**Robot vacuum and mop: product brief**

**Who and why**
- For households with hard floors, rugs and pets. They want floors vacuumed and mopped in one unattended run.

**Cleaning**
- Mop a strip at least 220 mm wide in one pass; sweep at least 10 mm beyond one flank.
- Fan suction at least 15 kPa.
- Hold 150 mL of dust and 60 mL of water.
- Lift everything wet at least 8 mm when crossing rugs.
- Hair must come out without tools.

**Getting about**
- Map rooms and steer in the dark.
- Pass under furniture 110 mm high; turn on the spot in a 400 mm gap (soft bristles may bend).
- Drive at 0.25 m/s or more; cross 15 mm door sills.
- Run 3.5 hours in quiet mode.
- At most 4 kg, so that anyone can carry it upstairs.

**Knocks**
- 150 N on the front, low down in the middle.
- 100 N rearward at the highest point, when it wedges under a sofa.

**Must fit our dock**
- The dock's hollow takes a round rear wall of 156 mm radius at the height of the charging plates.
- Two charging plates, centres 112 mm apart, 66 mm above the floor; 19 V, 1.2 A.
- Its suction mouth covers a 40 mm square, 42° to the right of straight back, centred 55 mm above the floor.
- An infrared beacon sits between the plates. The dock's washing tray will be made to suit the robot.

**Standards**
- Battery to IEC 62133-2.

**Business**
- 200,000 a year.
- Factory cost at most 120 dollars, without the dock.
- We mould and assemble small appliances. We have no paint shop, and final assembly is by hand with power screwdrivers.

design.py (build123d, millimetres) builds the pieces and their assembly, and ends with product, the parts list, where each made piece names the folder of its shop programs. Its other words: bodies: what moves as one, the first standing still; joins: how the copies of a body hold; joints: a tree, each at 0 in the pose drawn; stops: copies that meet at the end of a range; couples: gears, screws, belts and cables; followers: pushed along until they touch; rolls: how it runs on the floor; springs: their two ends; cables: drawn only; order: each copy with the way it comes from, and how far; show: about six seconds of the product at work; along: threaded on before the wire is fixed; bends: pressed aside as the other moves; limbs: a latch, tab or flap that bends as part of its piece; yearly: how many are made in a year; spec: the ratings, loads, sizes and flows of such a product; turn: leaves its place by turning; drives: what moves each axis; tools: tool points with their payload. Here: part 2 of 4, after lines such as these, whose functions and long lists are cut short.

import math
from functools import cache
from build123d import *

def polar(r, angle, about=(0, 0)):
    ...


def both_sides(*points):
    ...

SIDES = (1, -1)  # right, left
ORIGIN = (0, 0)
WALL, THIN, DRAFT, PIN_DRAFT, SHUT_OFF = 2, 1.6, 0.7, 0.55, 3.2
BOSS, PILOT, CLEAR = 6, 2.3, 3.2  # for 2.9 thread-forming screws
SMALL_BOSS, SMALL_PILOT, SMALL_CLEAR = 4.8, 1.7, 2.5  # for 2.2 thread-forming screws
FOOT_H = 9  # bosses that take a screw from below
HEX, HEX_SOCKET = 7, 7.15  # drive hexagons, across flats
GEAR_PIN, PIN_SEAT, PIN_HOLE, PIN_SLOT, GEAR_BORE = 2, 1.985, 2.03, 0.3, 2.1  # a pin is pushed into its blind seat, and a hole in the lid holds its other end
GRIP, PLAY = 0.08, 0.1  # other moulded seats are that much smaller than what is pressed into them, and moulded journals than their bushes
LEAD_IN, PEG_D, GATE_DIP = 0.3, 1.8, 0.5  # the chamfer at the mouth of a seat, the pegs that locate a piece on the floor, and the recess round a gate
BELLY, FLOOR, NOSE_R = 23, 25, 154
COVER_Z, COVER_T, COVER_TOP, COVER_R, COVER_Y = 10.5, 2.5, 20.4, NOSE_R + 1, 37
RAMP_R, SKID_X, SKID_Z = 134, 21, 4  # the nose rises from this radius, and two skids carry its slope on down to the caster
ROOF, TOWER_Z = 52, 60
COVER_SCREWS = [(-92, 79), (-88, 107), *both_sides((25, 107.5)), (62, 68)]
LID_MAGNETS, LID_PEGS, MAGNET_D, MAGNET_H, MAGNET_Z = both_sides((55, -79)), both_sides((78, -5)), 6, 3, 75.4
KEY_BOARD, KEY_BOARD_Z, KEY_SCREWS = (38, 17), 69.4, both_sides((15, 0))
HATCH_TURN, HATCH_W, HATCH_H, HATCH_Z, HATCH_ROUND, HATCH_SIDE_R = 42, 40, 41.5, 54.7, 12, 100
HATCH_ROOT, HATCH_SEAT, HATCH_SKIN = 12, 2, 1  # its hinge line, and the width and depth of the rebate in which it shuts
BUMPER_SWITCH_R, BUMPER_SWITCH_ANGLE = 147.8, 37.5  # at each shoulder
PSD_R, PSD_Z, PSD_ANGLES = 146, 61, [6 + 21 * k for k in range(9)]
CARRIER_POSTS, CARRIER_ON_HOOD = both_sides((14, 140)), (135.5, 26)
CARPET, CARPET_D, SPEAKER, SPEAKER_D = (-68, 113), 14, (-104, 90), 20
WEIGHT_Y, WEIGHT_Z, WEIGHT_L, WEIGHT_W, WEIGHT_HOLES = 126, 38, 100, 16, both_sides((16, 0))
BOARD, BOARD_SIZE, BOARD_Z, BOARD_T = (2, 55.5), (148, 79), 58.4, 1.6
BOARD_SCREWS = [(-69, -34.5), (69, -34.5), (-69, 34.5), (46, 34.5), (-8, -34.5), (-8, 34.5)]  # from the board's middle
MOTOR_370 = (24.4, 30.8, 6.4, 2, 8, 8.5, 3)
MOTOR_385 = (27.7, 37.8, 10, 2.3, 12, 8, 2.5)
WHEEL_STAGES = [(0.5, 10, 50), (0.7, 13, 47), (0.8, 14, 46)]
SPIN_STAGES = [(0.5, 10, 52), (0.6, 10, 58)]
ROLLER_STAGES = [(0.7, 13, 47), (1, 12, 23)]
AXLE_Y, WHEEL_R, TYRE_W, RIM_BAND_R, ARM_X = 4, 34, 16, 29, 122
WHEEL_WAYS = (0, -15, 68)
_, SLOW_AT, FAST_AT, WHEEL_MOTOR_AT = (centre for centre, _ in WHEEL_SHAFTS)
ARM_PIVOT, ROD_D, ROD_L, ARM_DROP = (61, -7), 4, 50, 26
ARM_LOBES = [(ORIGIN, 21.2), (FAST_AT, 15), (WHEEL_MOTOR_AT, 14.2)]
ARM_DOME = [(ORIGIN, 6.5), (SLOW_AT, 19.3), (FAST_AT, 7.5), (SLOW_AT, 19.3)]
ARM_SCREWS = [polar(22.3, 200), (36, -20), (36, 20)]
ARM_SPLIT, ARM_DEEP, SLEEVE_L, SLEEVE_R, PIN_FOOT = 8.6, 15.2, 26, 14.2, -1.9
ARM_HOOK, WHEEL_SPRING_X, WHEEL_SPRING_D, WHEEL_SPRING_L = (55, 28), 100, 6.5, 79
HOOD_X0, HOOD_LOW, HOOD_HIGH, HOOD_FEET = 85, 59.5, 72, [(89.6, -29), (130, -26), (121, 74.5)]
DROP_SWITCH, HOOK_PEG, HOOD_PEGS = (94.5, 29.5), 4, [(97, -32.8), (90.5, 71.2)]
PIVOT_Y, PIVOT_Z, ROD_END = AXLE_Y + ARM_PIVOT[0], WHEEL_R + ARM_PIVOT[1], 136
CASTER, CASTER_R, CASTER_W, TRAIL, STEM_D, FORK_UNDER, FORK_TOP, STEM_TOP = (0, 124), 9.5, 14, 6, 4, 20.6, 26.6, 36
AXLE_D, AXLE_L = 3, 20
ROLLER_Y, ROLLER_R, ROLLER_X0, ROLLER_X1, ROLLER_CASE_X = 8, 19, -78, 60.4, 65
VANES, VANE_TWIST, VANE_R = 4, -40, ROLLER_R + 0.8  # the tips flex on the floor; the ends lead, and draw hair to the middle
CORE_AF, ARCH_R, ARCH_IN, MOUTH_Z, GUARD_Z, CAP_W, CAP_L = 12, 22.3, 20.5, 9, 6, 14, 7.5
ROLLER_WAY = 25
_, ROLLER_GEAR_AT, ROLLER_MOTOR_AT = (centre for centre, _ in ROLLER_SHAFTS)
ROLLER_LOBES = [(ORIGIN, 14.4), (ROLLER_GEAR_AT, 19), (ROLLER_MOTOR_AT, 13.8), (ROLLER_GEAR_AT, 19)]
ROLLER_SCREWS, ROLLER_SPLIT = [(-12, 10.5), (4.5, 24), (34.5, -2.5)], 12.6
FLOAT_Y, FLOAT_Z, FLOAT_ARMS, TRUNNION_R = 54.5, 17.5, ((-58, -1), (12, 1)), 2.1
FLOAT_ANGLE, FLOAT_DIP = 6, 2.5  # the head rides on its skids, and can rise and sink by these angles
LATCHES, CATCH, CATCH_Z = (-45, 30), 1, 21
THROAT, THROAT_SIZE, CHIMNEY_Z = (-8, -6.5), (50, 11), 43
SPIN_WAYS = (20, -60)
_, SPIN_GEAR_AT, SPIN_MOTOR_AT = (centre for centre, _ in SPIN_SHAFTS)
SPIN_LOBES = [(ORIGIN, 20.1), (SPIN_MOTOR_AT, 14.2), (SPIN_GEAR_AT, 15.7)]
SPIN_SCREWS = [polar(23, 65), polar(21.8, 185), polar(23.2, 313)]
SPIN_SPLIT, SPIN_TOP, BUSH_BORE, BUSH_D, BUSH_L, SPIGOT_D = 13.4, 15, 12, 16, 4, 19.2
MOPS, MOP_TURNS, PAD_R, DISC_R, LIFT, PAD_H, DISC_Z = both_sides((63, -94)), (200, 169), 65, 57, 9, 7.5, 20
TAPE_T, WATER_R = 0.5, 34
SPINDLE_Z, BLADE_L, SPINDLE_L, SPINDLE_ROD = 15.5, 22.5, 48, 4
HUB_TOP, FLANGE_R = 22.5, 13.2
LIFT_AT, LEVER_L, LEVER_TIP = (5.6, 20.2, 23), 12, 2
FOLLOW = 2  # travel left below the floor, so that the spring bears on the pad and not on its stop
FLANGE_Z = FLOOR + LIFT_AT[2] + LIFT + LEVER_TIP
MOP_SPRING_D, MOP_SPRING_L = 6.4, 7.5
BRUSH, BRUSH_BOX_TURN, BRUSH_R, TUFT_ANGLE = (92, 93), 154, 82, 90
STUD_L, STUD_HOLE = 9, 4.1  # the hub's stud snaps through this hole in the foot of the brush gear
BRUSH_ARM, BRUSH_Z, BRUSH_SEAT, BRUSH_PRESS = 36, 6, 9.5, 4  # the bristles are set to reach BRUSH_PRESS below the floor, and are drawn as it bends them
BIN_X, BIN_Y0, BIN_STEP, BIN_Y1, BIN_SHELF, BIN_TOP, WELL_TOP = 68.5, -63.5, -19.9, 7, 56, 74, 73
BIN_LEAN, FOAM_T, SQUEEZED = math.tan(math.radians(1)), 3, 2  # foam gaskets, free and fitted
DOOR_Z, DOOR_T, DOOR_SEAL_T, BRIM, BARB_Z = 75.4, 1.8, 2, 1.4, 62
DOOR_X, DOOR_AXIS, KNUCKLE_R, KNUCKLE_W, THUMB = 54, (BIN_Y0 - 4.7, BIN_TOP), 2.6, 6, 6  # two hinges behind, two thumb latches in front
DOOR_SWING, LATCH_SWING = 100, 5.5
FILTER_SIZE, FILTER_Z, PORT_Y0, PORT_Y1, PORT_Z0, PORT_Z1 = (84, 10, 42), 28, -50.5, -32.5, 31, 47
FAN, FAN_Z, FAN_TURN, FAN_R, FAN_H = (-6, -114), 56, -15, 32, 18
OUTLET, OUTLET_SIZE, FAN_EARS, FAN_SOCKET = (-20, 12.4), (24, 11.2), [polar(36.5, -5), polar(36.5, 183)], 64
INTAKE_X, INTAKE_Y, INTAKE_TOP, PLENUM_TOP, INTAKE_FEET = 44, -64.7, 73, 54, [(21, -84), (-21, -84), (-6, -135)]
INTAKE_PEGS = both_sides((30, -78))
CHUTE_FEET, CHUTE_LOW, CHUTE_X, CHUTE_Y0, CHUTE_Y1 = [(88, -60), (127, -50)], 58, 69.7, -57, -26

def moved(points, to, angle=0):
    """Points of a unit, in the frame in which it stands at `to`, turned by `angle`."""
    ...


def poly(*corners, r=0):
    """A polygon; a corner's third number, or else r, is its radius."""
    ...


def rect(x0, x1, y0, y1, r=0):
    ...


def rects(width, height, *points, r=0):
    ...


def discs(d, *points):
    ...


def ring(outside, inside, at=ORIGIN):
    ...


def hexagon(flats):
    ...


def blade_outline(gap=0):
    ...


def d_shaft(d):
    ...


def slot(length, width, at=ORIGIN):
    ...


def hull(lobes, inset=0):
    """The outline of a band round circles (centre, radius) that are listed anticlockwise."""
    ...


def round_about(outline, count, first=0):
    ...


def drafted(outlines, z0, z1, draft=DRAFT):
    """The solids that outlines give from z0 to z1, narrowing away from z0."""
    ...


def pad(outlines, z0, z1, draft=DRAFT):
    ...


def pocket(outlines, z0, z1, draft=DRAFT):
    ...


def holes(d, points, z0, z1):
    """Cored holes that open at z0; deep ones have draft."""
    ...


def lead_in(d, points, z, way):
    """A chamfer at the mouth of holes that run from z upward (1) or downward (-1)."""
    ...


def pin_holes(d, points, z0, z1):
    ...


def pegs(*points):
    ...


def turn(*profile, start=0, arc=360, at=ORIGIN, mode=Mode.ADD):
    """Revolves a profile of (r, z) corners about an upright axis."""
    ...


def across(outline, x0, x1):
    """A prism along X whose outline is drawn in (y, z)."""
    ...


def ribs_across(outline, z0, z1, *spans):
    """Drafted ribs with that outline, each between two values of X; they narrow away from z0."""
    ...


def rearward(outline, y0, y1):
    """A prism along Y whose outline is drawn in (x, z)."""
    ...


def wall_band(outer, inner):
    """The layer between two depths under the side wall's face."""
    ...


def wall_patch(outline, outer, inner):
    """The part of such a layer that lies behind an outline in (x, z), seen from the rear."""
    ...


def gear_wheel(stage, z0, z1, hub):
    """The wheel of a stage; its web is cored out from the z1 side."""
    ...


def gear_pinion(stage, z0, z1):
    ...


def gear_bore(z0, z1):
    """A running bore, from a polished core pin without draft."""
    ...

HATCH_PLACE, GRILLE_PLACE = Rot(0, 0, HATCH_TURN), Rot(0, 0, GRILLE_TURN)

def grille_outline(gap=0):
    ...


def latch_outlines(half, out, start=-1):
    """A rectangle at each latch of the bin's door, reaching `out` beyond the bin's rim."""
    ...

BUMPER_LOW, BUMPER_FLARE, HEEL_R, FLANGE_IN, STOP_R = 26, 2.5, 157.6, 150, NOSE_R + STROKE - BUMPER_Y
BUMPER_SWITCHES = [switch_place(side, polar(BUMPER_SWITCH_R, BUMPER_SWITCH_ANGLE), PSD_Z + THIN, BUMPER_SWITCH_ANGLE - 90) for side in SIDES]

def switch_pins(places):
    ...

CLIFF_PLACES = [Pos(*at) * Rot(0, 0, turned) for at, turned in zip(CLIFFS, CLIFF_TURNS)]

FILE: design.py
def cover_outline(inset=0):
    corners = [(-102 + inset, COVER_Y + inset), (63 - inset, COVER_Y + inset), (63 - inset, 50 + inset), (83 + inset, 50 + inset), (83 + inset, 28 + inset), (102 - inset, 28 + inset),
               (102 - inset, 72 + inset), (160, 72 + inset), (160, 160), (-160, 160), (-160, 72 + inset), (-102 + inset, 72 + inset)]
    return poly(*corners) & discs(2 * (COVER_R - inset))


def nose_ramp(rise, mode):
    """What lies above the cover's sloping underside, raised by `rise`."""
    return turn((0, COVER_Z + rise), (RAMP_R, COVER_Z + rise), (COVER_R, COVER_TOP - 1.2 + rise), (COVER_R, FLOOR), (0, FLOOR), start=-90, mode=mode)


def make_bottom_cover():
    inside, edge = COVER_Z + COVER_T, COVER_Y + 1.5
    sound_holes = [p for i in range(-2, 4) for j in range(-2, 3) for p in [(SPEAKER[0] + 5 * (i - j % 2 / 2), SPEAKER[1] + 4.4 * j)] if math.dist(p, SPEAKER) < 11 and math.hypot(*p) < 139]
    with BuildPart() as cover:
        pad(cover_outline(), COVER_TOP, COVER_Z, 8)
        hollow = drafted(cover_outline(WALL) & discs(2 * FLANGE_IN - 2), COVER_TOP, inside, 8)[0]  # the ledge round it carries the bumper
        add(hollow & nose_ramp(COVER_T, Mode.PRIVATE), mode=Mode.SUBTRACT)
        pocket([rect(x - 2.2, x + 2.2, 30, edge + 5) for x, _ in FLOAT_ARMS], COVER_TOP, inside)
        # the roller housing's trunnions lie on these ribs, and its arms land on them when it sinks
        seat = FLOAT_Z - TRUNNION_R
        rest = poly((edge, inside), (FLOAT_Y, inside), (FLOAT_Y, seat), (edge, seat - (FLOAT_Y - edge) * math.tan(math.radians(FLOAT_DIP))))
        add([across(rest, x - 0.9, x + 0.9)[0] for x, _ in FLOAT_ARMS])
        pad([rect(x - way, x + way * 4.5, FLOAT_Y - 0.9, FLOAT_Y + 0.9) - rect(x - 1.8, x + 1.8, 0, FLOAT_Y) for x, way in FLOAT_ARMS], inside, seat, 0)
        pad([discs(39.5, CASTER), discs(29, BRUSH)], inside, COVER_TOP - WALL)
        pad(discs(9.4, *COVER_SCREWS), inside, BELLY)
        nose_ramp(0, Mode.INTERSECT)
        skid = poly((CASTER[1] - 12, COVER_Z), (CASTER[1] - 2, SKID_Z, 3), (CASTER[1] + 2, SKID_Z, 3), (151, COVER_TOP - 1.9), (151, COVER_TOP - 1.5), (RAMP_R - 2, COVER_Z + 1), (CASTER[1] - 12, COVER_Z + 1))
        add(ribs_across(skid, COVER_TOP, 0, *[(x - 1.1, x + 1.1) for x in (SKID_X, -SKID_X)]))
        holes(6.4, COVER_SCREWS, COVER_Z, BELLY - WALL)
        holes(CLEAR, COVER_SCREWS, BELLY - WALL, BELLY)
        pocket([discs(36, CASTER), discs(25.6, BRUSH)], COVER_Z, COVER_TOP)
        pocket([*[place * rects(8, 15, ORIGIN, r=2)[0] for place in CLIFF_PLACES[:2]], discs(CARPET_D + 0.8, CARPET), discs(3.6, *sound_holes)], COVER_TOP, COVER_Z)
    return cover.part


def make_sensor_carrier():
    ears = [*CARRIER_POSTS, *both_sides(CARRIER_ON_HOOD)]
    with BuildPart() as carrier:
        turn((PSD_R - 1.9, PSD_Z), (PSD_R + 6, PSD_Z), (PSD_R + 5.9, PSD_Z + THIN), (PSD_R, PSD_Z + THIN), (PSD_R - 0.1, PSD_Z + 6), (PSD_R - 1.7, PSD_Z + 6), start=1, arc=178)
        pad([Pos(x, y) * Rot(0, 0, math.degrees(math.atan2(y, x))) * rect(-3.5, PSD_R - math.hypot(x, y), -3.5, 3.5, 1) for x, y in ears], PSD_Z, PSD_Z + THIN, 0)
        pad([Rot(0, 0, a) * rect(PSD_R - 1.2, PSD_R + 4.5, way * 9.6, way * 10.9) for a in PSD_ANGLES for way in SIDES], PSD_Z + THIN, PSD_Z + 4.5)
        pocket([Rot(0, 0, 90 - side * (90 - BUMPER_SWITCH_ANGLE)) * rect(PSD_R - 4, PSD_R + 2, -7.5, 7.5) for side in SIDES], PSD_Z + 6, PSD_Z + THIN, 3)
        pad(switch_pins(BUMPER_SWITCHES), PSD_Z + THIN, PSD_Z + THIN + 4, 0)
        holes(SMALL_CLEAR, ears, PSD_Z + THIN, PSD_Z)
    return carrier.part


def make_counterweight():
    with BuildPart() as weight:
        pad(rects(WEIGHT_L, WEIGHT_W, ORIGIN), 0, WEIGHT_W, 0)
        pocket(discs(3.4, *WEIGHT_HOLES), WEIGHT_W, 0, 0)
    return weight.part


def make_main_board():
    with BuildPart() as board:
        pad(rects(*BOARD_SIZE, ORIGIN, r=3), 0, BOARD_T, 0)
        holes(2.4, BOARD_SCREWS, BOARD_T, 0)
    return board.part


def make_key_board():
    with BuildPart() as board:
        pad(rects(*KEY_BOARD, ORIGIN, r=2), 0, BOARD_T, 0)
        holes(2.4, KEY_SCREWS, BOARD_T, 0)
    return board.part


# Drive wheels

def motor_screws(motor, at, way):
    """A motor's two screws stand square to the line from its pinion to the next gear."""
    return [polar(motor[5], way + side * 90, at) for side in SIDES]


def hood_room():
    """What the hood leaves free for the wheel, its arm and the motor's tail."""
    return [*drafted(rect(HOOD_X0 + WALL, 122.8, -31.8, 70.2, 1.5), FLOOR, HOOD_HIGH - WALL),
            *drafted(poly((110, -21.5), (138.6, -21.5), (138.6, 57.8), (133.2, 57.8), (133.2, 70.2), (110, 70.2), r=1), FLOOR, HOOD_LOW - WALL),
            *drafted(rect(HOOD_X0 - 1, HOOD_X0 + 5, 22, 68.5), FLOOR, HOOD_HIGH - 5), *drafted(rect(HOOD_X0 - 1, HOOD_X0 + 5, ROLLER_Y - 11, ROLLER_Y + 11), FLOOR, 36),
            *drafted(rect(130, ROD_END + 0.3, PIVOT_Y - ROD_D / 2 - 0.15, PIVOT_Y + ROD_D / 2 + 0.15), FLOOR, PIVOT_Z + ROD_D / 2 + 0.1)]


@cache
def right_hood():
    anchor = AXLE_Y + ARM_HOOK[0] - WHEEL_SPRING_L
    with BuildPart() as hood:
        pad(rect(HOOD_X0, 124.8, -33.8, 72.2, 3.5), FLOOR, HOOD_HIGH)
        pad(poly((110, -23.5), (140.6, -23.5), (140.6, 59.8), (135.4, 59.8, 0.5), (135.4, 72.2), (110, 72.2), r=2.5), FLOOR, HOOD_LOW)
        pad(rect(134, ROD_END + 1.9, PIVOT_Y - 6, PIVOT_Y + 3.7, 0.8), FLOOR, PIVOT_Z + 3.7)  # shuts the pivot rod in
        add(hood_room(), mode=Mode.SUBTRACT)
        pegs(*HOOD_PEGS)
        pad(rect(123.5, 131, AXLE_Y - 1.5, AXLE_Y + 1.5), HOOD_LOW - WALL, WHEEL_R + ARM_LOBES[0][1], 0)  # the arm's upper stop
        shoulder = WHEEL_R + ARM_HOOK[1] + 3.5
        pad(rect(WHEEL_SPRING_X - 3.5, WHEEL_SPRING_X + 3.5, anchor - HOOK_PEG - 0.3, anchor + 0.3), HOOD_HIGH - WALL, shoulder, PIN_DRAFT)
        pad(discs(HOOK_PEG, (WHEEL_SPRING_X, anchor - HOOK_PEG / 2)), shoulder, shoulder - 8, PIN_DRAFT)  # takes the spring's rear loop
        pocket(rect(WHEEL_SPRING_X - 4, WHEEL_SPRING_X + 4, anchor + 0.3, AXLE_Y + ARM_HOOK[0] + 4, 1), HOOD_HIGH, HOOD_HIGH - WALL, 0)
        pad(discs(BOSS, *HOOD_FEET[1:]), FLOOR, FLOOR + FOOT_H + 1)
        pad(rect(HOOD_X0 + 1, HOOD_FEET[0][0] + 3.6, -32.8, HOOD_FEET[0][1] + 3.6, 1.5), HOOD_HIGH - WALL, FLOOR, PIN_DRAFT)
        holes(4.8, HOOD_FEET[:1], HOOD_HIGH, FLOOR + FOOT_H + 1)
        holes(PILOT, HOOD_FEET, FLOOR, FLOOR + FOOT_H)
        pad(discs(SMALL_BOSS, CARRIER_ON_HOOD), HOOD_LOW, PSD_Z)
        pad(discs(SMALL_BOSS - 0.2, CARRIER_ON_HOOD), HOOD_LOW - WALL, PSD_Z - 5.5)
        holes(SMALL_PILOT, [CARRIER_ON_HOOD], PSD_Z, PSD_Z - 5.5)
    return hood.part


def make_wheel_hood_right():
    return right_hood()


def make_wheel_hood_left():
    return mirror(right_hood(), Plane.YZ)


@cache
def right_arm():
    x, y = ARM_HOOK
    with BuildPart() as arm:
        pad([hull(ARM_LOBES), discs(SMALL_BOSS, *ARM_SCREWS), discs(7.4, ARM_PIVOT)], 0, ARM_SPLIT)
        pocket(hull(ARM_LOBES, THIN), ARM_SPLIT, THIN)
        pad(discs(SMALL_BOSS - 0.2, *ARM_SCREWS), THIN, ARM_SPLIT)
        # motor sleeve, pivot tube and spring lever
        web = Pos(*ARM_PIVOT) * Rot(0, 0, 126) * rect(0, 7, -1.2, 1.2)
        pad([discs(2 * SLEEVE_R + 0.2, WHEEL_MOTOR_AT), discs(7.4, ARM_PIVOT), web], 0, -SLEEVE_L, PIN_DRAFT)
        peg, shoulder = (x + HOOK_PEG / 2, y), WHEEL_SPRING_X + 3.5 - ARM_X
        pad(rect(x + 0.2, x + 3, 20, y) + discs(HOOK_PEG + 0.8, peg), 0, shoulder, PIN_DRAFT)
        pad(discs(HOOK_PEG, peg), shoulder, -SLEEVE_L, PIN_DRAFT)  # takes the spring's front loop
        holes(MOTOR_370[0] + 0.6, [WHEEL_MOTOR_AT], -SLEEVE_L, 0)
        holes(ROD_D + 0.5, [ARM_PIVOT], -SLEEVE_L, -9)
        holes(ROD_D + 0.5, [ARM_PIVOT], ARM_SPLIT, -9)
        # seats of the bush, the gear pins and the motor
        pad(discs(15.4), 0, -6.5)
        pocket(discs(12.5), THIN, -0.7, 3)
        pocket(discs(12 - GRIP), -0.7, -6.5, 0)
        for root, top in ((0, PIN_FOOT - 1), (THIN, THIN + 0.4)):
            pad(discs(4.6, SLOW_AT, FAST_AT), root, top)
        pin_holes(PIN_SEAT, [SLOW_AT, FAST_AT], THIN + 0.4, PIN_FOOT)
        holes(MOTOR_370[2] + 0.05, [WHEEL_MOTOR_AT], THIN, 0)
        holes(3.3, motor_screws(MOTOR_370, WHEEL_MOTOR_AT, WHEEL_WAYS[-1]), THIN, 0)
        holes(SMALL_PILOT, ARM_SCREWS, ARM_SPLIT, 1.2)
    return arm.part


def make_wheel_arm_right():
    return right_arm()


def make_wheel_arm_left():
    return mirror(right_arm(), Plane.XY)

@cache
def right_arm_cover():
    top = ARM_SPLIT + THIN
    with BuildPart() as cover:
        pad([hull(ARM_LOBES, 0.1), discs(SMALL_BOSS - 0.2, *ARM_SCREWS)], ARM_SPLIT, top, 0)
        pad(hull(ARM_DOME), top, ARM_DEEP)
        lug = rect(SLEEVE_R - THIN - 1.2, SLEEVE_R - THIN - 0.15, -1.5, 1.5)  # locates the cover in the arm
        pad([Pos(*WHEEL_MOTOR_AT) * Rot(0, 0, way) * lug for way in (20, 100)], ARM_SPLIT, ARM_SPLIT - 1.2, 0)
        pocket(hull(ARM_DOME, THIN), ARM_SPLIT, ARM_DEEP - THIN)
        pad(discs(7.6), ARM_DEEP - THIN, ARM_SPLIT)
        pad(discs(4.6, SLOW_AT, FAST_AT), ARM_DEEP - THIN, ARM_DEEP - THIN - 0.4, 0)
        pin_holes(5.2, [ORIGIN], ARM_SPLIT, ARM_DEEP - 1.2)
        mouth = ARM_DEEP - THIN - 0.4
        pin_holes(PIN_HOLE, [SLOW_AT], mouth, ARM_DEEP - 1)
        along = Pos(*FAST_AT) * Rot(0, 0, WHEEL_WAYS[1])  # the second pin has a slot, which takes up the scatter of their distance
        pocket(along * slot(PIN_HOLE + PIN_SLOT, PIN_HOLE), mouth, ARM_DEEP - 1, 0)
        pocket(along * slot(PIN_HOLE + PIN_SLOT + 2 * LEAD_IN, PIN_HOLE + 2 * LEAD_IN), mouth, mouth + 1.5 * LEAD_IN, 45)
        pocket([discs(SMALL_CLEAR, *ARM_SCREWS), discs(ROD_D + 0.8, ARM_PIVOT)], top, ARM_SPLIT, 0)
    return cover.part


def make_arm_cover_right():
    return right_arm_cover()


def make_arm_cover_left():
    return mirror(right_arm_cover(), Plane.XY)


def motor_pinion(stage, shaft):
    with BuildPart() as pinion:
        gear_pinion(stage, 0, 4.8)
        pocket(d_shaft(shaft - 0.03), 0, 4.8, 0)
    return pinion.part


def make_motor_pinion():
    return motor_pinion(WHEEL_STAGES[0], MOTOR_370[3])


def make_wheel_fast_gear():
    with BuildPart() as gear:
        gear_wheel(WHEEL_STAGES[0], 6.4, 2.2, 5)
        gear_pinion(WHEEL_STAGES[1], 6.4, 13)
        gear_bore(2.2, 13)
    return gear.part


def make_wheel_slow_gear():
    with BuildPart() as gear:
        gear_wheel(WHEEL_STAGES[1], 8.8, 13, 6)
        gear_pinion(WHEEL_STAGES[2], 8.8, 2.2)
        gear_bore(2.2, 13)
    return gear.part


HUB_SEAT = -12.5  # end of the axle, in the rim


def make_wheel_axle_gear():
    with BuildPart() as gear:
        gear_wheel(WHEEL_STAGES[2], 2.4, 8.2, 8.4)
        pad(discs(10), 2.4, THIN + 0.1, 0)
        pad(discs(8 - PLAY), THIN + 0.1, -6.8, PIN_DRAFT)
        pad(hexagon(HEX - 0.3), -6.8, HUB_SEAT, PIN_DRAFT)
        pad(discs(5), 8.2, ARM_DEEP - 1.4, PIN_DRAFT)
        holes(PILOT, [ORIGIN], HUB_SEAT, 0)
        holes(2.6, [ORIGIN], ARM_DEEP - 1.4, 0)
    return gear.part


def rim_band():
    """Outside of the rim, with the ribs that key the tyre."""
    return drafted(discs(2 * RIM_BAND_R) + round_about(rect(RIM_BAND_R - 1, RIM_BAND_R + 1, -1.2, 1.2), 12), -1 - TYRE_W, -1)


def make_wheel_rim():
    with BuildPart() as rim:
        add(rim_band())
        pocket(discs(2 * (RIM_BAND_R - WALL)), -1, HUB_SEAT)
        pocket(discs(2 * (RIM_BAND_R - WALL)), -1 - TYRE_W, HUB_SEAT - WALL)
        pad(ring(20, 17), HUB_SEAT, -3)  # labyrinth round the arm's boss
        pad([discs(11.4), *round_about(rect(5, RIM_BAND_R - 1.5, -0.7, 0.7), 6)], HUB_SEAT, -7)
        pocket(hexagon(HEX - 0.25), -7, HUB_SEAT, PIN_DRAFT)
        lead_in(HEX + 0.8, [ORIGIN], -7, -1)
        holes(CLEAR, [ORIGIN], HUB_SEAT, HUB_SEAT - WALL)
    return rim.part


def make_tyre():
    middle, gap = -1 - TYRE_W / 2, rect(WHEEL_R - 1.8, WHEEL_R + 2, -1.9, 1.9)
    with BuildPart() as tyre:
        for face, first in ((-1, 5), (-1 - TYRE_W, 15)):
            pad(discs(2 * WHEEL_R), middle, face, 1)
            pocket(round_about(gap, 18, first), face, middle, 1)
        add(rim_band(), mode=Mode.SUBTRACT)
    return tyre.part


# Caster

def make_caster_fork():
    cheek = poly((-TRAIL - 3.4, CASTER_R - 2.6, 1), (-TRAIL + 3.4, CASTER_R - 2.6, 1), (6, FORK_UNDER + 1), (-TRAIL - 4.5, FORK_UNDER + 1))
    # the axle can be pulled out downward, through a mouth that a slit above it lets spring open
    mouth = poly(*[(y - TRAIL, CASTER_R - down) for y, down in ((-1.4, 0), (-1.4, 1), (-1.9, 2.7), (1.9, 2.7), (1.4, 1), (1.4, 0))])
    slit = rect(-TRAIL - 0.5, -TRAIL + 0.5, CASTER_R + 1, CASTER_R + 8)
    with BuildPart() as fork:
        pad(rect(-10.3, 10.3, -TRAIL - 5, 6.5, 1), FORK_UNDER, FORK_UNDER + WALL, 0)
        for side in SIDES:
            add(across(cheek, side * 6, side * 12)[0] & drafted(rect(side * (CASTER_W / 2 + 0.45), side * 10.2, -20, 20), FORK_UNDER, 0, PIN_DRAFT)[0])
        pad(discs(8.4), FORK_UNDER + WALL, FORK_TOP)
        holes(STEM_D + 0.25, [ORIGIN], FORK_UNDER, FORK_TOP)
        add(across(discs(AXLE_D - GRIP, (-TRAIL, CASTER_R)) + mouth + slit, -11, 11), mode=Mode.SUBTRACT)
    return fork.part


def make_caster_wheel():
    half = CASTER_W / 2
    with BuildPart() as wheel:
        turn((0, -half), (CASTER_R - 1.2, -half, 1), (CASTER_R, -1.5), (CASTER_R, 1.5), (CASTER_R - 1.2, half, 1), (0, half))
        for way in SIDES:
            pocket(ring(2 * CASTER_R - 5.6, 6.6), way * half, way * 1, 1.5)
            holes(AXLE_D + 0.3, [ORIGIN], way * half, 0)
    return wheel.part


def headed_pin(d, length):
    with BuildPart() as pin:
        turn((0, -1.4), (0.8 * d, -1.4, 0.4), (0.8 * d, -0.2, 0.2), (d / 2, -0.2), (d / 2, length - 0.4), (d / 2 - 0.4, length), (0, length))
    return pin.part


def make_caster_stem():
    return headed_pin(STEM_D, STEM_TOP - FORK_UNDER)


def make_caster_axle():
    return headed_pin(AXLE_D, AXLE_L)


# Roller

def arch(r, foot):
    """Section of the roller's chamber in (y, z)."""
    lean = (ROLLER_R - foot) * math.tan(math.radians(DRAFT))
    return (discs(2 * r, (ROLLER_Y, ROLLER_R)) & rect(-40, 40, ROLLER_R, 60)) + poly((ROLLER_Y - r, ROLLER_R), (ROLLER_Y - r - lean, foot), (ROLLER_Y + r + lean, foot), (ROLLER_Y + r, ROLLER_R))


def throat_outline(wall):
    return rects(THROAT_SIZE[0] + 2 * wall, THROAT_SIZE[1] + 2 * wall, THROAT, r=1.5 + wall)[0]


END_WALL = ROLLER_X0 - 0.7  # inside of the chamber's left end


def roller_room():
    """The chamber, and the seat of the end cap."""
    return [across(arch(ARCH_IN, 0), -90, 90)[0] & drafted(rect(END_WALL - 0.2, 90, -40, 50), 0, 60)[0],
            *drafted(rect(END_WALL - CAP_L - 2, END_WALL + 2, ROLLER_Y - CAP_W / 2 - 0.3, ROLLER_Y + CAP_W / 2 + 0.3), MOUTH_Z - 1, ROLLER_R + CAP_W / 2)]


def make_roller_housing():
    with BuildPart() as housing:
        add(across(arch(ARCH_R, MOUTH_Z), -90, ROLLER_CASE_X)[0] & drafted(rect(END_WALL - 2.1, 90, -40, 50), MOUTH_Z, 60)[0])
        pad(rect(END_WALL - CAP_L, END_WALL, ROLLER_Y - CAP_W / 2 - 2.1, ROLLER_Y + CAP_W / 2 + 2.1), MOUTH_Z, ROLLER_R + CAP_W / 2 + 1.8)
        pad(throat_outline(1.8), ROLLER_R + 3, CHIMNEY_Z)
        pad(rects(2.4, 4, (-55, ROLLER_Y), (40, ROLLER_Y)), ROLLER_R + ARCH_IN, ROOF - 5)  # upper stops
        # catches for the guard
        pad([rect(x - 5, x + 5, ROLLER_Y - ARCH_R - CATCH, ROLLER_Y + ARCH_R + CATCH) for x in LATCHES], CATCH_Z - 1.5, CATCH_Z, 0)
        # arms and trunnions
        for x, way in FLOAT_ARMS:
            trunnion = discs(2 * TRUNNION_R, (FLOAT_Y, FLOAT_Z))
            side_view = poly((ROLLER_Y + 15, FLOAT_Z - TRUNNION_R), (FLOAT_Y, FLOAT_Z - TRUNNION_R), (FLOAT_Y, FLOAT_Z + TRUNNION_R), (ROLLER_Y + 15, 34)) + trunnion
            add(across(side_view, x - 2, x + 2)[0] & drafted(rect(x - 1.6, x + 1.6, 0, 70), FLOAT_Z - 3, 40, PIN_DRAFT)[0])
            add(across(trunnion, x, x + way * 5))
        add(roller_room(), mode=Mode.SUBTRACT)
        pocket(throat_outline(0.3), ROLLER_R, CHIMNEY_Z)
        # two combs that strip hair from the vanes
        y = THROAT[1] + 3
        comb = across(poly((y + 3, CHIMNEY_Z), (y - 1, CHIMNEY_Z), (y - 1, 36.2), (y + 1.2, 36.2), (y + 3, 37.7)), -40, 40)[0]
        add([tooth & comb for tooth in drafted([rect(x - 0.7, x + 0.7, y, y + 4) for x in (THROAT[0] + side * 4 * k for side in SIDES for k in range(1, 6))], CHIMNEY_Z - 1, 35)])
    return housing.part


def make_roller_case():
    plate = Pos(-ROLLER_Y, -ROLLER_R) * arch(ARCH_R, MOUTH_Z)
    with BuildPart() as case:
        pad(plate, 0, THIN + 0.2, 0)
        pad([hull(ROLLER_LOBES), discs(SMALL_BOSS, *ROLLER_SCREWS)], 0, ROLLER_SPLIT)
        pocket(hull(ROLLER_LOBES, THIN), ROLLER_SPLIT, THIN + 0.2)
        pad(discs(19.4), 0, -4.2)
        pocket(discs(16.5), THIN + 0.2, -0.3, 3)
        pocket(discs(16 - GRIP), -0.3, -3.2, 0)
        pocket(discs(13), -3.2, -4.2, 0)
        pad(discs(4.6, ROLLER_GEAR_AT), 0, THIN + 0.6, 0)
        pad([discs(4.6, ROLLER_GEAR_AT), ring(2 * ARCH_IN - 0.2, 2 * ARCH_IN - 2.6) & rect(-30, 30, 0, 30)], 0, -1.2, 0)  # the tongue locates it in the housing
        pin_holes(PIN_SEAT, [ROLLER_GEAR_AT], THIN + 0.6, 0)
        holes(MOTOR_385[2] + 0.1, [ROLLER_MOTOR_AT], THIN + 0.2, 0)
        holes(2.8, motor_screws(MOTOR_385, ROLLER_MOTOR_AT, ROLLER_WAY), THIN + 0.2, 0)
        holes(SMALL_PILOT, ROLLER_SCREWS, ROLLER_SPLIT, 1.5)
    return case.part


def locating_lip(lobes, z):
    pad(hull(lobes, THIN + 0.1) - hull(lobes, THIN + 1.1), z, z - 0.5, 0)


def make_roller_case_cover():
    with BuildPart() as cover:
        pad([hull(ROLLER_LOBES, 0.15), discs(SMALL_BOSS - 0.3, *ROLLER_SCREWS)], ROLLER_SPLIT, ROLLER_SPLIT + THIN, 0)
        locating_lip(ROLLER_LOBES, ROLLER_SPLIT)
        pad(discs(4.6, ROLLER_GEAR_AT), ROLLER_SPLIT - 0.5, ROLLER_SPLIT + THIN + 0.9, 0)
        pin_holes(PIN_HOLE, [ROLLER_GEAR_AT], ROLLER_SPLIT - 0.5, 14.1)
        holes(SMALL_CLEAR, ROLLER_SCREWS, ROLLER_SPLIT, ROLLER_SPLIT + THIN)
    return cover.part


def make_roller_pinion():
    return motor_pinion(ROLLER_STAGES[0], MOTOR_385[3])


def make_roller_gear():
    with BuildPart() as gear:
        gear_wheel(ROLLER_STAGES[0], 7.8, 11.9, 6)
        gear_pinion(ROLLER_STAGES[1], 7.8, 2.4)
        gear_bore(2.4, 11.9)
    return gear.part


def make_roller_drive_gear():
    with BuildPart() as gear:
        gear_wheel(ROLLER_STAGES[1], 2.5, 7.2, 7.5)
        pad(discs(10), 2.5, THIN + 0.2, 0)
        pad(discs(8.03), THIN + 0.2, -3.6, 0)
        pad(hexagon(HEX - 0.1), -3.6, -10, PIN_DRAFT)
        holes(3.6, [ORIGIN], 7.2, -8.5)
    return gear.part


ROLLER_L, SLEEVE_SHORT = ROLLER_X1 - ROLLER_X0, 6  # the bare end of the core lets the roller slide off its drive


def make_roller_core():
    with BuildPart() as core:
        pad(hexagon(CORE_AF) - hexagon(HEX_SOCKET), -ROLLER_L / 2, ROLLER_L / 2, 0)
    return core.part


def make_roller_sleeve():
    vane = poly((8.5, -1), (VANE_R, -0.6), (VANE_R, 0.6), (8.5, 1)).face()
    end = (ROLLER_L - SLEEVE_SHORT) / 2
    with BuildPart() as sleeve:
        pad(discs(18), -end, end, 0)
        half = Solid.extrude_linear_with_rotation(vane, (0, 0, 0), (0, 0, end - 0.5), VANE_TWIST)
        add(round_about(half.fuse(half.mirror(Plane.XY)), VANES, 45 - VANE_TWIST / 2))
        pocket(hexagon(CORE_AF), -end, end, 0)
    return sleeve.part


def make_roller_journal():
    with BuildPart() as journal:
        pad(hexagon(HEX_SOCKET + 0.08), 0, -8, PIN_DRAFT)
        pad(discs(11), 0, 1.2, 0)
        pad(discs(5 - PLAY), 1.2, 6.6, PIN_DRAFT)
        holes(2.3, [ORIGIN], -8, 5.2)
    return journal.part


def make_roller_end_cap():
    with BuildPart() as cap:
        pad(rects(CAP_W, CAP_W, ORIGIN, r=2.5), 0.8, CAP_L, PIN_DRAFT)
        pocket(discs(9 - GRIP), 0.8, 5.8, 0)
        holes(5.6, [ORIGIN], 5.8, CAP_L - 1.2)
    return cap.part


GUARD_Y0, GUARD_Y1, GUARD_ENDS = ROLLER_Y - ARCH_R - 2.5, ROLLER_Y + ARCH_R + 2.5, (END_WALL - 2.1, ROLLER_CASE_X - 0.3)
GUARD_PROW = [(GUARD_Y1 - 1.8, GUARD_Z), (COVER_Y, COVER_Z + 0.5), (COVER_Y - 0.1, COVER_Z + 1.5), (COVER_Y - 1.3, COVER_Z + 1.5), (GUARD_Y1 + 0.4, MOUTH_Z)]  # a sill lifts the head by it


def latch_rooms():
    """The windows under the guard's barbs. The barbs bear at 45 degrees, so that a pull by hand frees the guard."""
    room = [(-0.7, GUARD_Z - 1), (CATCH + 0.3, GUARD_Z - 1), (CATCH + 0.1, CATCH_Z - 0.1), (-0.7, CATCH_Z + CATCH + 0.7)]
    return [across(poly(*[(ROLLER_Y + way * (ARCH_R + out), z) for out, z in room]), x - 4.2, x + 4.2)[0] for x in LATCHES for way in SIDES]


def make_roller_guard():
    cap_x = END_WALL - CAP_L
    with BuildPart() as guard:
        add(across(poly((GUARD_Y0, GUARD_Z), *GUARD_PROW, (GUARD_Y0, MOUTH_Z)), *GUARD_ENDS))
        pocket(rect(ROLLER_X0 - 0.2, ROLLER_X1 + 0.5, ROLLER_Y - 17.8, ROLLER_Y + 17.8, 2.5), MOUTH_Z, GUARD_Z, 20)
        # two skids, on which the head rides on the floor
        skid = poly((GUARD_Y0, GUARD_Z), (GUARD_Y0 + 7, 0, 6), (ROLLER_Y + 4, 0, 12), GUARD_PROW[0])
        add(ribs_across(skid, GUARD_Z, -1, (GUARD_ENDS[0], GUARD_ENDS[0] + 2.4), (GUARD_ENDS[1] - 2.4, GUARD_ENDS[1])))
        # cradle that holds the end cap
        pad(rect(cap_x - 1.8, END_WALL - 1, ROLLER_Y - 6, ROLLER_Y + 6), GUARD_Z, MOUTH_Z, 0)
        pad(rect(cap_x - 1.8, cap_x - 0.1, ROLLER_Y - 6, ROLLER_Y + 6), MOUTH_Z, ROLLER_R - 2)
        pad(rects(WALL, 12, (cap_x + 3.5, ROLLER_Y)), MOUTH_Z, ROLLER_R - CAP_W / 2)
        # four snap latches
        hook = [(0.2, MOUTH_Z), (2.5, MOUTH_Z), (2.3, CATCH_Z + 2.8), (1.3, CATCH_Z + 2.8), (0.25, CATCH_Z + 1.1)]
        for way in SIDES:
            rail = across(poly(*[(ROLLER_Y + way * (ARCH_R + out), z) for out, z in hook]), -60, 60)[0]
            add([rail & width for width in drafted([rect(x - 4, x + 4, -40, 50) for x in LATCHES], MOUTH_Z, 25)])
        add(latch_rooms(), mode=Mode.SUBTRACT)
    return guard.part


LIP_SIZE = (136, MOUTH_Z + 0.3, 1)  # it wipes the floor


def make_guard_lip():
    with BuildPart() as lip:
        pad(rects(*LIP_SIZE[:2], ORIGIN, r=1), 0, LIP_SIZE[2], 0)
    return lip.part


THROAT_TOP = BIN_SHELF + 0.45  # the bin bends its lip down
FOLDS, FOLD_IN, FOLD_OUT, FOLD_WEB, CREST = 2, 1.6, 4.9, 1.05, 0.5  # outside of the bellows beyond the passage, its wall measured level, and the flat on each fold


def make_throat():
    shoulder, flange = CHIMNEY_Z + 0.8, ROOF + WALL
    rise = (flange - shoulder) / FOLDS / 2
    slope = math.degrees(math.atan((FOLD_OUT - FOLD_IN) / (rise - CREST / 2)))
    with BuildPart() as throat:
        pad(throat_outline(2.6), CHIMNEY_Z - 2.5, shoulder, 0)  # cuff, stretched over the chimney
        pad(throat_outline(7.2), flange, flange + 0.8, 0)  # lies on the roof of the bay
        pad(throat_outline(5.8), THROAT_TOP, flange + 0.8, 50)  # lip
        for feature, web in ((pad, 0), (pocket, FOLD_WEB)):
            for crest in (shoulder + rise * (2 * k + 1) for k in range(FOLDS)):
                feature(throat_outline(FOLD_OUT - web), crest - CREST / 2, crest + CREST / 2, 0)
                for way in SIDES:
                    feature(throat_outline(FOLD_OUT - web), crest + way * CREST / 2, crest + way * rise, slope)
        pocket(throat_outline(4.4), THROAT_TOP, flange + 0.8, 50)
        pocket(throat_outline(FOLD_IN - FOLD_WEB), flange, flange + 0.8, 0)
        pocket(throat_outline(FOLD_IN - FOLD_WEB), shoulder, CHIMNEY_Z, 0)
        pocket(throat_outline(1.35), CHIMNEY_Z, CHIMNEY_Z - 2.5, 0)
    return throat.part


# Gearbox of the mops and the side brush

def make_gearbox_case():
    with BuildPart() as case:
        pad([hull(SPIN_LOBES), discs(BOSS, *SPIN_SCREWS)], 0, SPIN_SPLIT)
        pocket(hull(SPIN_LOBES, THIN), SPIN_SPLIT, THIN)
        pad(discs(BOSS - 0.2, *SPIN_SCREWS), THIN, SPIN_SPLIT)
        pad(discs(SPIGOT_D), -WALL - 1, BUSH_L - WALL, 0)
        pocket(discs(BUSH_D - GRIP / 4), BUSH_L - WALL, -WALL, PIN_DRAFT)
        holes(BUSH_BORE + 1, [ORIGIN], -WALL, -WALL - 1)
        pad(discs(4.6, SPIN_GEAR_AT), THIN, 2.2, 0)
        pad(discs(3, SPIN_MOTOR_AT), THIN, 6.5)  # keeps the pinion on its shaft
        pin_holes(PIN_SEAT, [SPIN_GEAR_AT], 2.2, 0)
        holes(PILOT, SPIN_SCREWS, 0, 8)
        holes(SMALL_PILOT, SPIN_SCREWS, SPIN_SPLIT, 8)
    return case.part


def gearbox_lid():
    """The plate that carries the motor and the upper bush."""
    pad([hull(SPIN_LOBES, 0.15), discs(BOSS - 0.3, *SPIN_SCREWS)], SPIN_SPLIT, SPIN_TOP, 0)
    pad(hull(SPIN_LOBES, THIN + 0.1) - hull(SPIN_LOBES, THIN + 1.1) - discs(BOSS + 0.2, *SPIN_SCREWS), SPIN_SPLIT, SPIN_SPLIT - 1.2, 0)
    pad(discs(SPIGOT_D), SPIN_TOP, SPIN_SPLIT + BUSH_L + 1.2)
    pocket(discs(BUSH_D + 0.4), SPIN_SPLIT, SPIN_SPLIT + 1.1, 3)
    pocket(discs(BUSH_D - GRIP), SPIN_SPLIT + 1.1, SPIN_SPLIT + BUSH_L, 0)
    pad(discs(4.6, SPIN_GEAR_AT), SPIN_SPLIT, 11.7, 0)
    pin_holes(PIN_HOLE, [SPIN_GEAR_AT], 11.7, 14.05)
    holes(MOTOR_370[2] + 0.05, [SPIN_MOTOR_AT], SPIN_TOP, SPIN_SPLIT)
    holes(3.3, motor_screws(MOTOR_370, SPIN_MOTOR_AT, SPIN_WAYS[-1]), SPIN_TOP, SPIN_SPLIT)
    holes(SMALL_CLEAR, SPIN_SCREWS, SPIN_TOP, SPIN_SPLIT)


def make_brush_gearbox_lid():
    with BuildPart() as lid:
        gearbox_lid()
    return lid.part


LIFT_SCREW, LIFT_PLATE, LIFT_SHAFT = 4.5, 1.4, 10  # the lift motor's screws from its middle, its bracket's thickness, its shaft's length


def lift_motor_holes():
    _, y, z = LIFT_AT
    return discs(4.2, (y, z)) + discs(1.8, (y - LIFT_SCREW, z), (y + LIFT_SCREW, z))


def make_mop_gearbox_lid():
    x, y, z = LIFT_AT
    with BuildPart() as lid:
        gearbox_lid()
        holes(BUSH_BORE + 1, [ORIGIN], SPIN_SPLIT + BUSH_L + 1.2, SPIN_SPLIT + BUSH_L)
        pad(rect(x - 4.4, x + 1, 15, y + 8, 1) + rect(x - LIFT_SHAFT - 2.6, x, 15, y + 1.8, 1), SPIN_SPLIT, SPIN_TOP, 0)
        pad(rect(x - LIFT_SHAFT - 2, x - LIFT_SHAFT - 0.3, y - 1.2, y + 1.2), SPIN_TOP, z + 2, PIN_DRAFT)  # keeps the lever on its shaft
        pad([rect(x - LIFT_PLATE - 0.07, x + 0.07, y - 7, y + 7.6), rect(x - 3.8, x - 1, y + 6.2, y + 7.7)], SPIN_TOP, z + 3.6, PIN_DRAFT)  # bracket of the lift motor
        add(across(lift_motor_holes(), x - 2, x + 1), mode=Mode.SUBTRACT)
    return lid.part


def make_gearbox_gear():
    with BuildPart() as gear:
        gear_wheel(SPIN_STAGES[0], 11.5, 8.2, 4.4)
        gear_pinion(SPIN_STAGES[1], 9.7, 2.4)
        gear_bore(2.4, 11.5)
    return gear.part


def output_gear(bottom, top):
    """The last wheel, with its journals in both bushes."""
    gear_wheel(SPIN_STAGES[1], 2.6, 7.6, 13.4)
    pad(discs(13.4), 2.6, BUSH_L - WALL + 0.1, 0)
    pad(discs(BUSH_BORE - PLAY), BUSH_L - WALL + 0.1, bottom, PIN_DRAFT)
    pad(discs(13.4), 7.6, SPIN_SPLIT - 0.2, PIN_DRAFT)
    pad(discs(BUSH_BORE - PLAY), SPIN_SPLIT - 0.2, top, PIN_DRAFT)


def make_mop_gear():
    with BuildPart() as gear:
        output_gear(-WALL, SPIN_SPLIT + BUSH_L + 0.2)
        pad(discs(10.8), SPIN_SPLIT + BUSH_L + 0.2, HUB_TOP, PIN_DRAFT)
        pocket(blade_outline(0.22), -WALL, SPINDLE_Z + BLADE_L + 0.5 - FLOOR, PIN_DRAFT)
        holes(MOP_SPRING_D + 0.7, [ORIGIN], -WALL, HUB_TOP - WALL)
        holes(SPINDLE_ROD + 0.2, [ORIGIN], HUB_TOP, HUB_TOP - WALL)
    return gear.part


def make_brush_gear():
    end, top = BRUSH_SEAT - FLOOR, SPIN_SPLIT + BUSH_L - 0.2
    with BuildPart() as gear:
        output_gear(end + 6, top)
        pad(hexagon(HEX), end + 6, end, PIN_DRAFT)
        holes(7.6, [ORIGIN], top, end + STUD_L)
        holes(STUD_HOLE, [ORIGIN], end, end + STUD_L)
        holes(5.8, [ORIGIN], end, end + GATE_DIP)
    return gear.part


CLIP_Z = FLANGE_Z + 2.5  # underside of the clip on a mop spindle
BLADE_TIP = [(0, 0), (3.4, 0), (4.7, 1.3), (4.7, BLADE_L)]


def make_mop_spindle():
    clip = CLIP_Z - SPINDLE_Z
    with BuildPart() as spindle:
        pad(blade_outline(), 0, BLADE_L, 0)
        turn(*BLADE_TIP, (0, BLADE_L), mode=Mode.INTERSECT)
        r = SPINDLE_ROD / 2
        turn((0, BLADE_L), (r, BLADE_L), (r, clip), (1.6, clip), (1.6, clip + 0.65), (r, clip + 0.65), (r, SPINDLE_L - 0.4), (r - 0.4, SPINDLE_L), (0, SPINDLE_L))
    return spindle.part


def make_lift_flange():
    with BuildPart() as flange:
        pad(discs(2 * FLANGE_R), 0, WALL, 0)
        stop = FLOOR + HUB_TOP + LIFT + FOLLOW - FLANGE_Z
        pad(discs(7.6), stop, CLIP_Z - FLANGE_Z, 0)
        pocket(discs(SPINDLE_ROD - 0.03), CLIP_Z - FLANGE_Z, stop, 0)
    return flange.part


def make_lift_lever():
    with BuildPart() as lever:
        pad([discs(5.6), rect(0, LEVER_L, -1.6, 1.6), discs(2 * LEVER_TIP, (LEVER_L, 0))], 0, 3, 0)
        for root, end in ((0, -2.3), (3, 6)):
            pad(discs(5.6), root, end, 0)
        pocket(d_shaft(2.97), -2.3, 6, 0)
    return lever.part


def make_mop_disc():
    under = LIFT + PAD_H + TAPE_T
    with BuildPart() as disc:
        turn((0, under), (DISC_R, under), (DISC_R - 0.1, DISC_Z, 1.2), (DISC_R - 2.4, DISC_Z, 0.6), (DISC_R - 3.2, under + WALL), (0, under + WALL))
        # hub with the magnet's pocket, ribs and water holes
        pad(discs(12.4), under, BELLY)
        pad(discs(12.4), under, SPINDLE_Z - MAGNET_H - 1.2)
        pad(round_about(rect(5, WATER_R + 4, -0.7, 0.7), 6), under + WALL, DISC_Z, 0)
        pocket(blade_outline(0.12), BELLY, SPINDLE_Z, PIN_DRAFT)
        holes(MAGNET_D + 0.3, [ORIGIN], BELLY, SPINDLE_Z)
        holes(MAGNET_D + 0.1, [ORIGIN], SPINDLE_Z, SPINDLE_Z - MAGNET_H)
        pocket(round_about(Pos(WATER_R, 0) * Rot(0, 0, 90) * slot(24, 6), 6, 30), under + WALL, under, 0)
    return disc.part


TUFT_ROOT, TUFT_Z = (10, 4, 2.2), BRUSH_Z + 1.2  # the ferrule of a tuft, and its underside


def make_brush_hub():
    with BuildPart() as hub:
        turn((0, BRUSH_Z), (11, BRUSH_Z), (10.8, BRUSH_Z + 4), (10.2, BRUSH_SEAT + 6), (8.8, BRUSH_SEAT + 6), (8.6, BRUSH_SEAT), (0, BRUSH_SEAT))
        pad(discs(11), BRUSH_SEAT, BRUSH_SEAT + 5.8)
        pad(round_about(poly((9.5, -4), (BRUSH_ARM, -3.2, 1), (BRUSH_ARM, 3.2, 1), (9.5, 4)), 3), BRUSH_Z, BRUSH_Z + 3.4, 2)
        pocket(round_about(rect(BRUSH_ARM - TUFT_ROOT[0], BRUSH_ARM + 1, -TUFT_ROOT[1] / 2, TUFT_ROOT[1] / 2), 3), BRUSH_Z + 3.4, TUFT_Z, 0)
        pocket(hexagon(HEX + 0.05), BRUSH_SEAT + 5.8, BRUSH_SEAT, PIN_DRAFT)
        lead_in(HEX + 0.8, [ORIGIN], BRUSH_SEAT + 5.8, -1)
        holes(6.2, [ORIGIN], BRUSH_Z, BRUSH_SEAT - WALL)
        # a soft, hollow stud snaps over the ledge in the brush gear; its barb bears at 45 degrees, so that a pull by hand frees it
        ledge = BRUSH_SEAT + STUD_L
        turn((0, BRUSH_SEAT - 1), (1.9, BRUSH_SEAT - 1), (1.82, ledge - 0.1), (2.3, ledge + 0.38), (2.3, ledge + 0.6), (1.4, ledge + 2.1), (0, ledge + 2.1))
        holes(2, [ORIGIN], BRUSH_SEAT - WALL, ledge + 1.2)
    return hub.part


# Air and water

FILTER_Y = BIN_Y0 + THIN + (BIN_TOP - FILTER_Z) * BIN_LEAN + SQUEEZED  # foot of the filter's back
FILTER_PLACE = Pos(0, FILTER_Y, FILTER_Z) * Rot(1, 0, 0)  # it leans with the wall
FLAP_SIZE, FLAP_AT, FLAP_ROOT = (22, 24.2, 2), ((PORT_Y0 + PORT_Y1) / 2, 41.4), 48
FLAP_PLACE = Pos(BIN_X - (BIN_TOP - FLAP_AT[1]) * BIN_LEAN - FLAP_SIZE[2], *FLAP_AT) * Rot(0, 1, 0) * Plane.YZ.location
COLLAR_TOP, INLET_FLAP = BIN_SHELF + 5, (THROAT_SIZE[0] + 3, THROAT_SIZE[1] + 6.5, 0.6)
INLET_FLAP_AT = (THROAT[0], THROAT[1] + (INLET_FLAP[1] - THROAT_SIZE[1]) / 2 - 1.5)
INLET_ROOT = THROAT[1] + THROAT_SIZE[1] / 2 + 1.5


def bin_outline(inset=0, front=BIN_Y1):
    return rect(-BIN_X + inset, BIN_X - inset, BIN_Y0 + inset, front - inset, 5 - inset)


def flap_recess():
    """The flap lies flush, so that the bin slides past the chute's gasket."""
    return across(rects(FLAP_SIZE[0] + 0.6, FLAP_SIZE[1] + 0.6, FLAP_AT, r=2.3)[0], 60, 110)[0] & FLAP_PLACE * drafted(rects(60, 60, ORIGIN), 0, 40, 0)[0]


def filter_window():
    width, _, height = FILTER_SIZE
    return Sketch() + rects(width / 3 - 5, height - 9, *[(k * (width / 3 - 2.5), FILTER_Z + height / 2) for k in (-1, 0, 1)], r=2)


def port_outline():
    return rect(PORT_Y0, PORT_Y1, PORT_Z0, PORT_Z1, 3)


HINGE_PIN = (GEAR_PIN, 14)


def hinge_bores(d):
    return [across(discs(d, DOOR_AXIS), side * (DOOR_X - HINGE_PIN[1] / 2), side * (DOOR_X + HINGE_PIN[1] / 2))[0] for side in SIDES]


def make_bin():
    width, depth, height = FILTER_SIZE
    with BuildPart() as body:
        pad(bin_outline(), BIN_TOP, BIN_SHELF, 1)
        pad(bin_outline(front=BIN_STEP), BIN_TOP, FLOOR, 1)
        pad(latch_outlines(4.5, 1.3), BIN_TOP, BARB_Z, 1)  # lugs for the door's latches
        y, z = DOOR_AXIS
        heel = moved([(BIN_Y0 - BRIM - y, DOOR_Z - z + up) for up in (0, 1.3)], DOOR_AXIS, DOOR_SWING)  # the open door's rear edge lands on it
        cheek = discs(2 * KNUCKLE_R, DOOR_AXIS) + poly((BIN_Y0 + 1, z), (y, z), *heel, (heel[1][0] - 0.1, z), (BIN_Y0 + 1, z - 12))
        add([across(cheek, x + way * (KNUCKLE_W / 2 + 0.2), x + way * HINGE_PIN[1] / 2)[0] for x in (DOOR_X, -DOOR_X) for way in SIDES])
        add(hinge_bores(PIN_SEAT), mode=Mode.SUBTRACT)
        pocket(bin_outline(THIN), BIN_TOP, BIN_SHELF + THIN, 1)
        pocket(bin_outline(THIN, BIN_STEP), BIN_TOP, FLOOR + THIN, 1)
        # inlet collar with the rail for its flap, and the rails in which the filter stands
        pad([throat_outline(1.5), *rects(INLET_FLAP[0], 1.4, (THROAT[0], INLET_FLAP_AT[1] + INLET_FLAP[1] / 2 - 0.7))], BIN_SHELF + THIN, COLLAR_TOP)
        pocket(throat_outline(0), BIN_SHELF, COLLAR_TOP)
        half, back = width / 2 + 0.2, FILTER_Y + depth + 0.1
        pad([poly(*[(side * x, y) for x, y in ((half, BIN_Y0 + 1.1), (half + WALL, BIN_Y0 + 1.1), (half + WALL, back + WALL), (half - 3, back + WALL), (half - 3, back), (half, back))]) for side in SIDES],
            FLOOR + THIN, FILTER_Z + height, PIN_DRAFT)
        pad(rects(width + 2, THIN, (0, FILTER_Y + 1)), FLOOR + THIN, FILTER_Z, 0)
        add(rearward(filter_window(), BIN_Y0 - 1, BIN_Y0 + 2.6), mode=Mode.SUBTRACT)
        # emptying port
        pad(rect(BIN_X - 4.4, BIN_X - 1.3, CHUTE_Y0 + 2.5, CHUTE_Y1 - 2.5), FLOOR + THIN, BIN_SHELF, PIN_DRAFT)
        add([*across(port_outline(), BIN_X - 5, BIN_X + 1), flap_recess()], mode=Mode.SUBTRACT)
    return body.part

def barb_rooms():
    """The windows over the barbs of the door's latches."""
    return drafted(latch_outlines(5.3, 1.65, 0.15), DOOR_Z + DOOR_T, BARB_Z, PIN_DRAFT)


WELLS, WELL_SIZE, GRIP_SIZE = both_sides((16, -31)), (22, 30, 11), (18, 34, THIN)
GRIP_PEGS = [(0, WELLS[0][1] + way * 12) for way in SIDES]


def make_bin_door():
    _, depth, height = FILTER_SIZE
    with BuildPart() as door:
        pad(bin_outline(-BRIM) + latch_outlines(6.5, 2.9), DOOR_Z, DOOR_Z + DOOR_T, 0)
        pad(bin_outline(THIN + 0.15) - bin_outline(3.1), DOOR_Z, BIN_TOP - 2, 1)
        # two latches, each with a lip that a thumb draws outward, and two knuckles
        hook = [(0.35, DOOR_Z), (2.9, DOOR_Z), (2.7, BARB_Z - 0.9), (THUMB, BARB_Z - 1.1), (THUMB, BARB_Z - 2.7), (1.9, BARB_Z - 2.7), (0.4, BARB_Z - 0.4)]
        add(ribs_across(poly(*[(BIN_Y1 + out, z) for out, z in hook]), DOOR_Z, BARB_Z - 4, *[(x - 5, x + 5) for x in (DOOR_X, -DOOR_X)]))
        add(barb_rooms(), mode=Mode.SUBTRACT)
        y, z = DOOR_AXIS
        knuckle = discs(2 * KNUCKLE_R, DOOR_AXIS) + poly(DOOR_AXIS, (y - KNUCKLE_R, z), (y - KNUCKLE_R + 0.1, DOOR_Z + DOOR_T), (BIN_Y0, DOOR_Z + DOOR_T), (BIN_Y0, DOOR_Z), (y + KNUCKLE_R + 0.1, DOOR_Z), (y + KNUCKLE_R, z))
        add([across(knuckle, x - KNUCKLE_W / 2, x + KNUCKLE_W / 2)[0] for x in (DOOR_X, -DOOR_X)])
        add(hinge_bores(HINGE_PIN[0] + 0.2), mode=Mode.SUBTRACT)
        # wedges that hold the filter down, and press its top against the gasket
        top, front = FILTER_Z + height + 0.35, FILTER_Y + depth - height * BIN_LEAN + 0.1
        wedge = poly((front - 5.2, DOOR_Z), (front + 3.2, DOOR_Z), (front + 3, top - 5), (front + 1.6, top - 5), (front, top - 1.5), (front - 0.05, top), (front - 5, top))
        add([across(wedge, -40, 40)[0] & rib for rib in drafted(rects(1.4, 20, *both_sides((32, front))), DOOR_Z, top - 6)])
        # finger wells
        width, length, deep = WELL_SIZE
        pad(rects(width + 2 * THIN, length + 2 * THIN, *WELLS, r=5 + THIN), DOOR_Z, DOOR_Z + DOOR_T - deep - THIN, 1)
        pocket(rects(width, length, *WELLS, r=5), DOOR_Z + DOOR_T, DOOR_Z + DOOR_T - deep, 1)
        holes(PEG_D + 0.1, GRIP_PEGS, DOOR_Z + DOOR_T, DOOR_Z + 0.8)
    return door.part


def make_bin_grip():
    """It overhangs both finger wells, so that the fingers hook under it."""
    with BuildPart() as grip:
        pad(rects(*GRIP_SIZE[:2], (0, WELLS[0][1]), r=3), DOOR_Z + DOOR_T, DOOR_Z + DOOR_T + GRIP_SIZE[2], 0)
        fillet(grip.edges().group_by(Axis.Z)[-1], 0.6)
        pad(discs(PEG_D, *GRIP_PEGS), DOOR_Z + DOOR_T, DOOR_Z + 1, 0)
    return grip.part


def make_door_seal():
    with BuildPart() as seal:
        pad(bin_outline(-BRIM) - bin_outline(THIN), 0, DOOR_SEAL_T, 0)
    return seal.part


def make_port_flap():
    with BuildPart() as flap:
        pad(rects(*FLAP_SIZE[:2], ORIGIN, r=2), 0, FLAP_SIZE[2], 0)
    return flap.part


def make_inlet_flap():
    with BuildPart() as flap:
        pad(rects(*INLET_FLAP[:2], ORIGIN, r=2), 0, INLET_FLAP[2], 0)
    return flap.part


def intake_room():
    return [*drafted(rect(-INTAKE_X + 3, INTAKE_X - 3, -77, INTAKE_Y + 2), FLOOR, INTAKE_TOP - 3, 1), *drafted(hull([(FAN, 17), ((0, -85), 17)]) & rect(-30, 30, -140, -70), FLOOR, PLENUM_TOP - WALL, 1)]


def make_intake_duct():
    with BuildPart() as duct:
        pad(rect(-INTAKE_X, INTAKE_X, -79, INTAKE_Y), FLOOR, INTAKE_TOP, 1)
        pad(hull([(FAN, 19), ((0, -85), 19)]) & rect(-30, 30, -140, -70), FLOOR, PLENUM_TOP, 1)
        pad(discs(BOSS, *INTAKE_FEET), FLOOR, FLOOR + FOOT_H + 1)
        add(intake_room(), mode=Mode.SUBTRACT)
        pegs(*INTAKE_PEGS)
        holes(26, [FAN], PLENUM_TOP, PLENUM_TOP - WALL)
        holes(PILOT, INTAKE_FEET, FLOOR, FLOOR + FOOT_H)
    return duct.part


# Foam frames: width, height, web
BIN_GASKET, FILTER_GASKET, CHUTE_GASKET = (2 * INTAKE_X - 1, 46, 4), (*FILTER_SIZE[::2], 3.2), (CHUTE_Y1 - CHUTE_Y0, CHUTE_LOW - FLOOR - 0.4, 3.5)


def foam_frame(width, height, web):
    with BuildPart() as gasket:
        pad(rects(width, height, ORIGIN, r=2)[0] - rects(width - 2 * web, height - 2 * web, ORIGIN, r=1)[0], 0, FOAM_T, 0)
    return gasket.part


def make_bin_gasket():
    return foam_frame(*BIN_GASKET)


def make_filter_gasket():
    return foam_frame(*FILTER_GASKET)


def make_chute_gasket():
    return foam_frame(*CHUTE_GASKET)


FAN_SEAL = (37, 28.5, FOAM_T)


def make_fan_seal():
    with BuildPart() as seal:
        pad(ring(*FAN_SEAL[:2]), 0, FAN_SEAL[2], 0)
    return seal.part


FAN_PLACE = Pos(*FAN, FAN_Z) * Rot(0, 0, FAN_TURN)


def outlet_outline(wall, at=OUTLET):
    return rects(OUTLET_SIZE[0] + 2 * wall, OUTLET_SIZE[1] + 2 * wall, at, r=3 + wall)[0]


DUCT_PLACE = FAN_PLACE * Pos(-FAN_R - 0.5, *OUTLET) * Rot(0, 0, 180) * Plane.YZ.location


DUCT_BEND, DUCT_L, DUCT_FLARE, DUCT_FALL, DUCT_PRESS = 32, 115, 0.11, 0.265, 0.4  # it runs straight over the mop's drive, then widens forward and downward


def duct_body(wall):
    """The passage, grown by a wall."""
    (width, height), opens = (size / 2 + wall for size in OUTLET_SIZE), math.tan(math.radians(PIN_DRAFT))
    with BuildPart() as body:
        for s in (0, DUCT_BEND, DUCT_L):
            grow, flared = s * opens, s - min(s, DUCT_BEND)
            add(Pos(0, 0, s) * rect(-width - grow - flared * DUCT_FLARE, width + grow + wall / 2, -height - grow - flared * DUCT_FALL, height + grow, 3 + wall))
        loft(ruled=True)
    return body.part


def duct_limit():
    """The duct's soft mouth is pressed on the back of the grille, and steps over its flange."""
    flange = GRILLE_PLACE * wall_patch(grille_outline(-1.8) + Pos(0, 3) * grille_outline(-1.8) - grille_outline(1.6), 1, WALL + 1.2 - DUCT_PRESS)[0]
    return DUCT_PLACE.inverse() * (wall_band(WALL - DUCT_PRESS, 80) - flange)


def make_exhaust_duct():
    with BuildPart() as duct:
        add(duct_body(THIN - 0.2))
        add(duct_body(-0.2), mode=Mode.SUBTRACT)
        add(duct_limit(), mode=Mode.INTERSECT)
    return duct.part


CHUTE_SKIN, CHUTE_MOUTH = WALL + SQUEEZED, (HATCH_SEAT - HATCH_W / 2 - 0.5, HATCH_ROOT + 0.5)  # depth of its outer wall under the shell's face, and its mouth
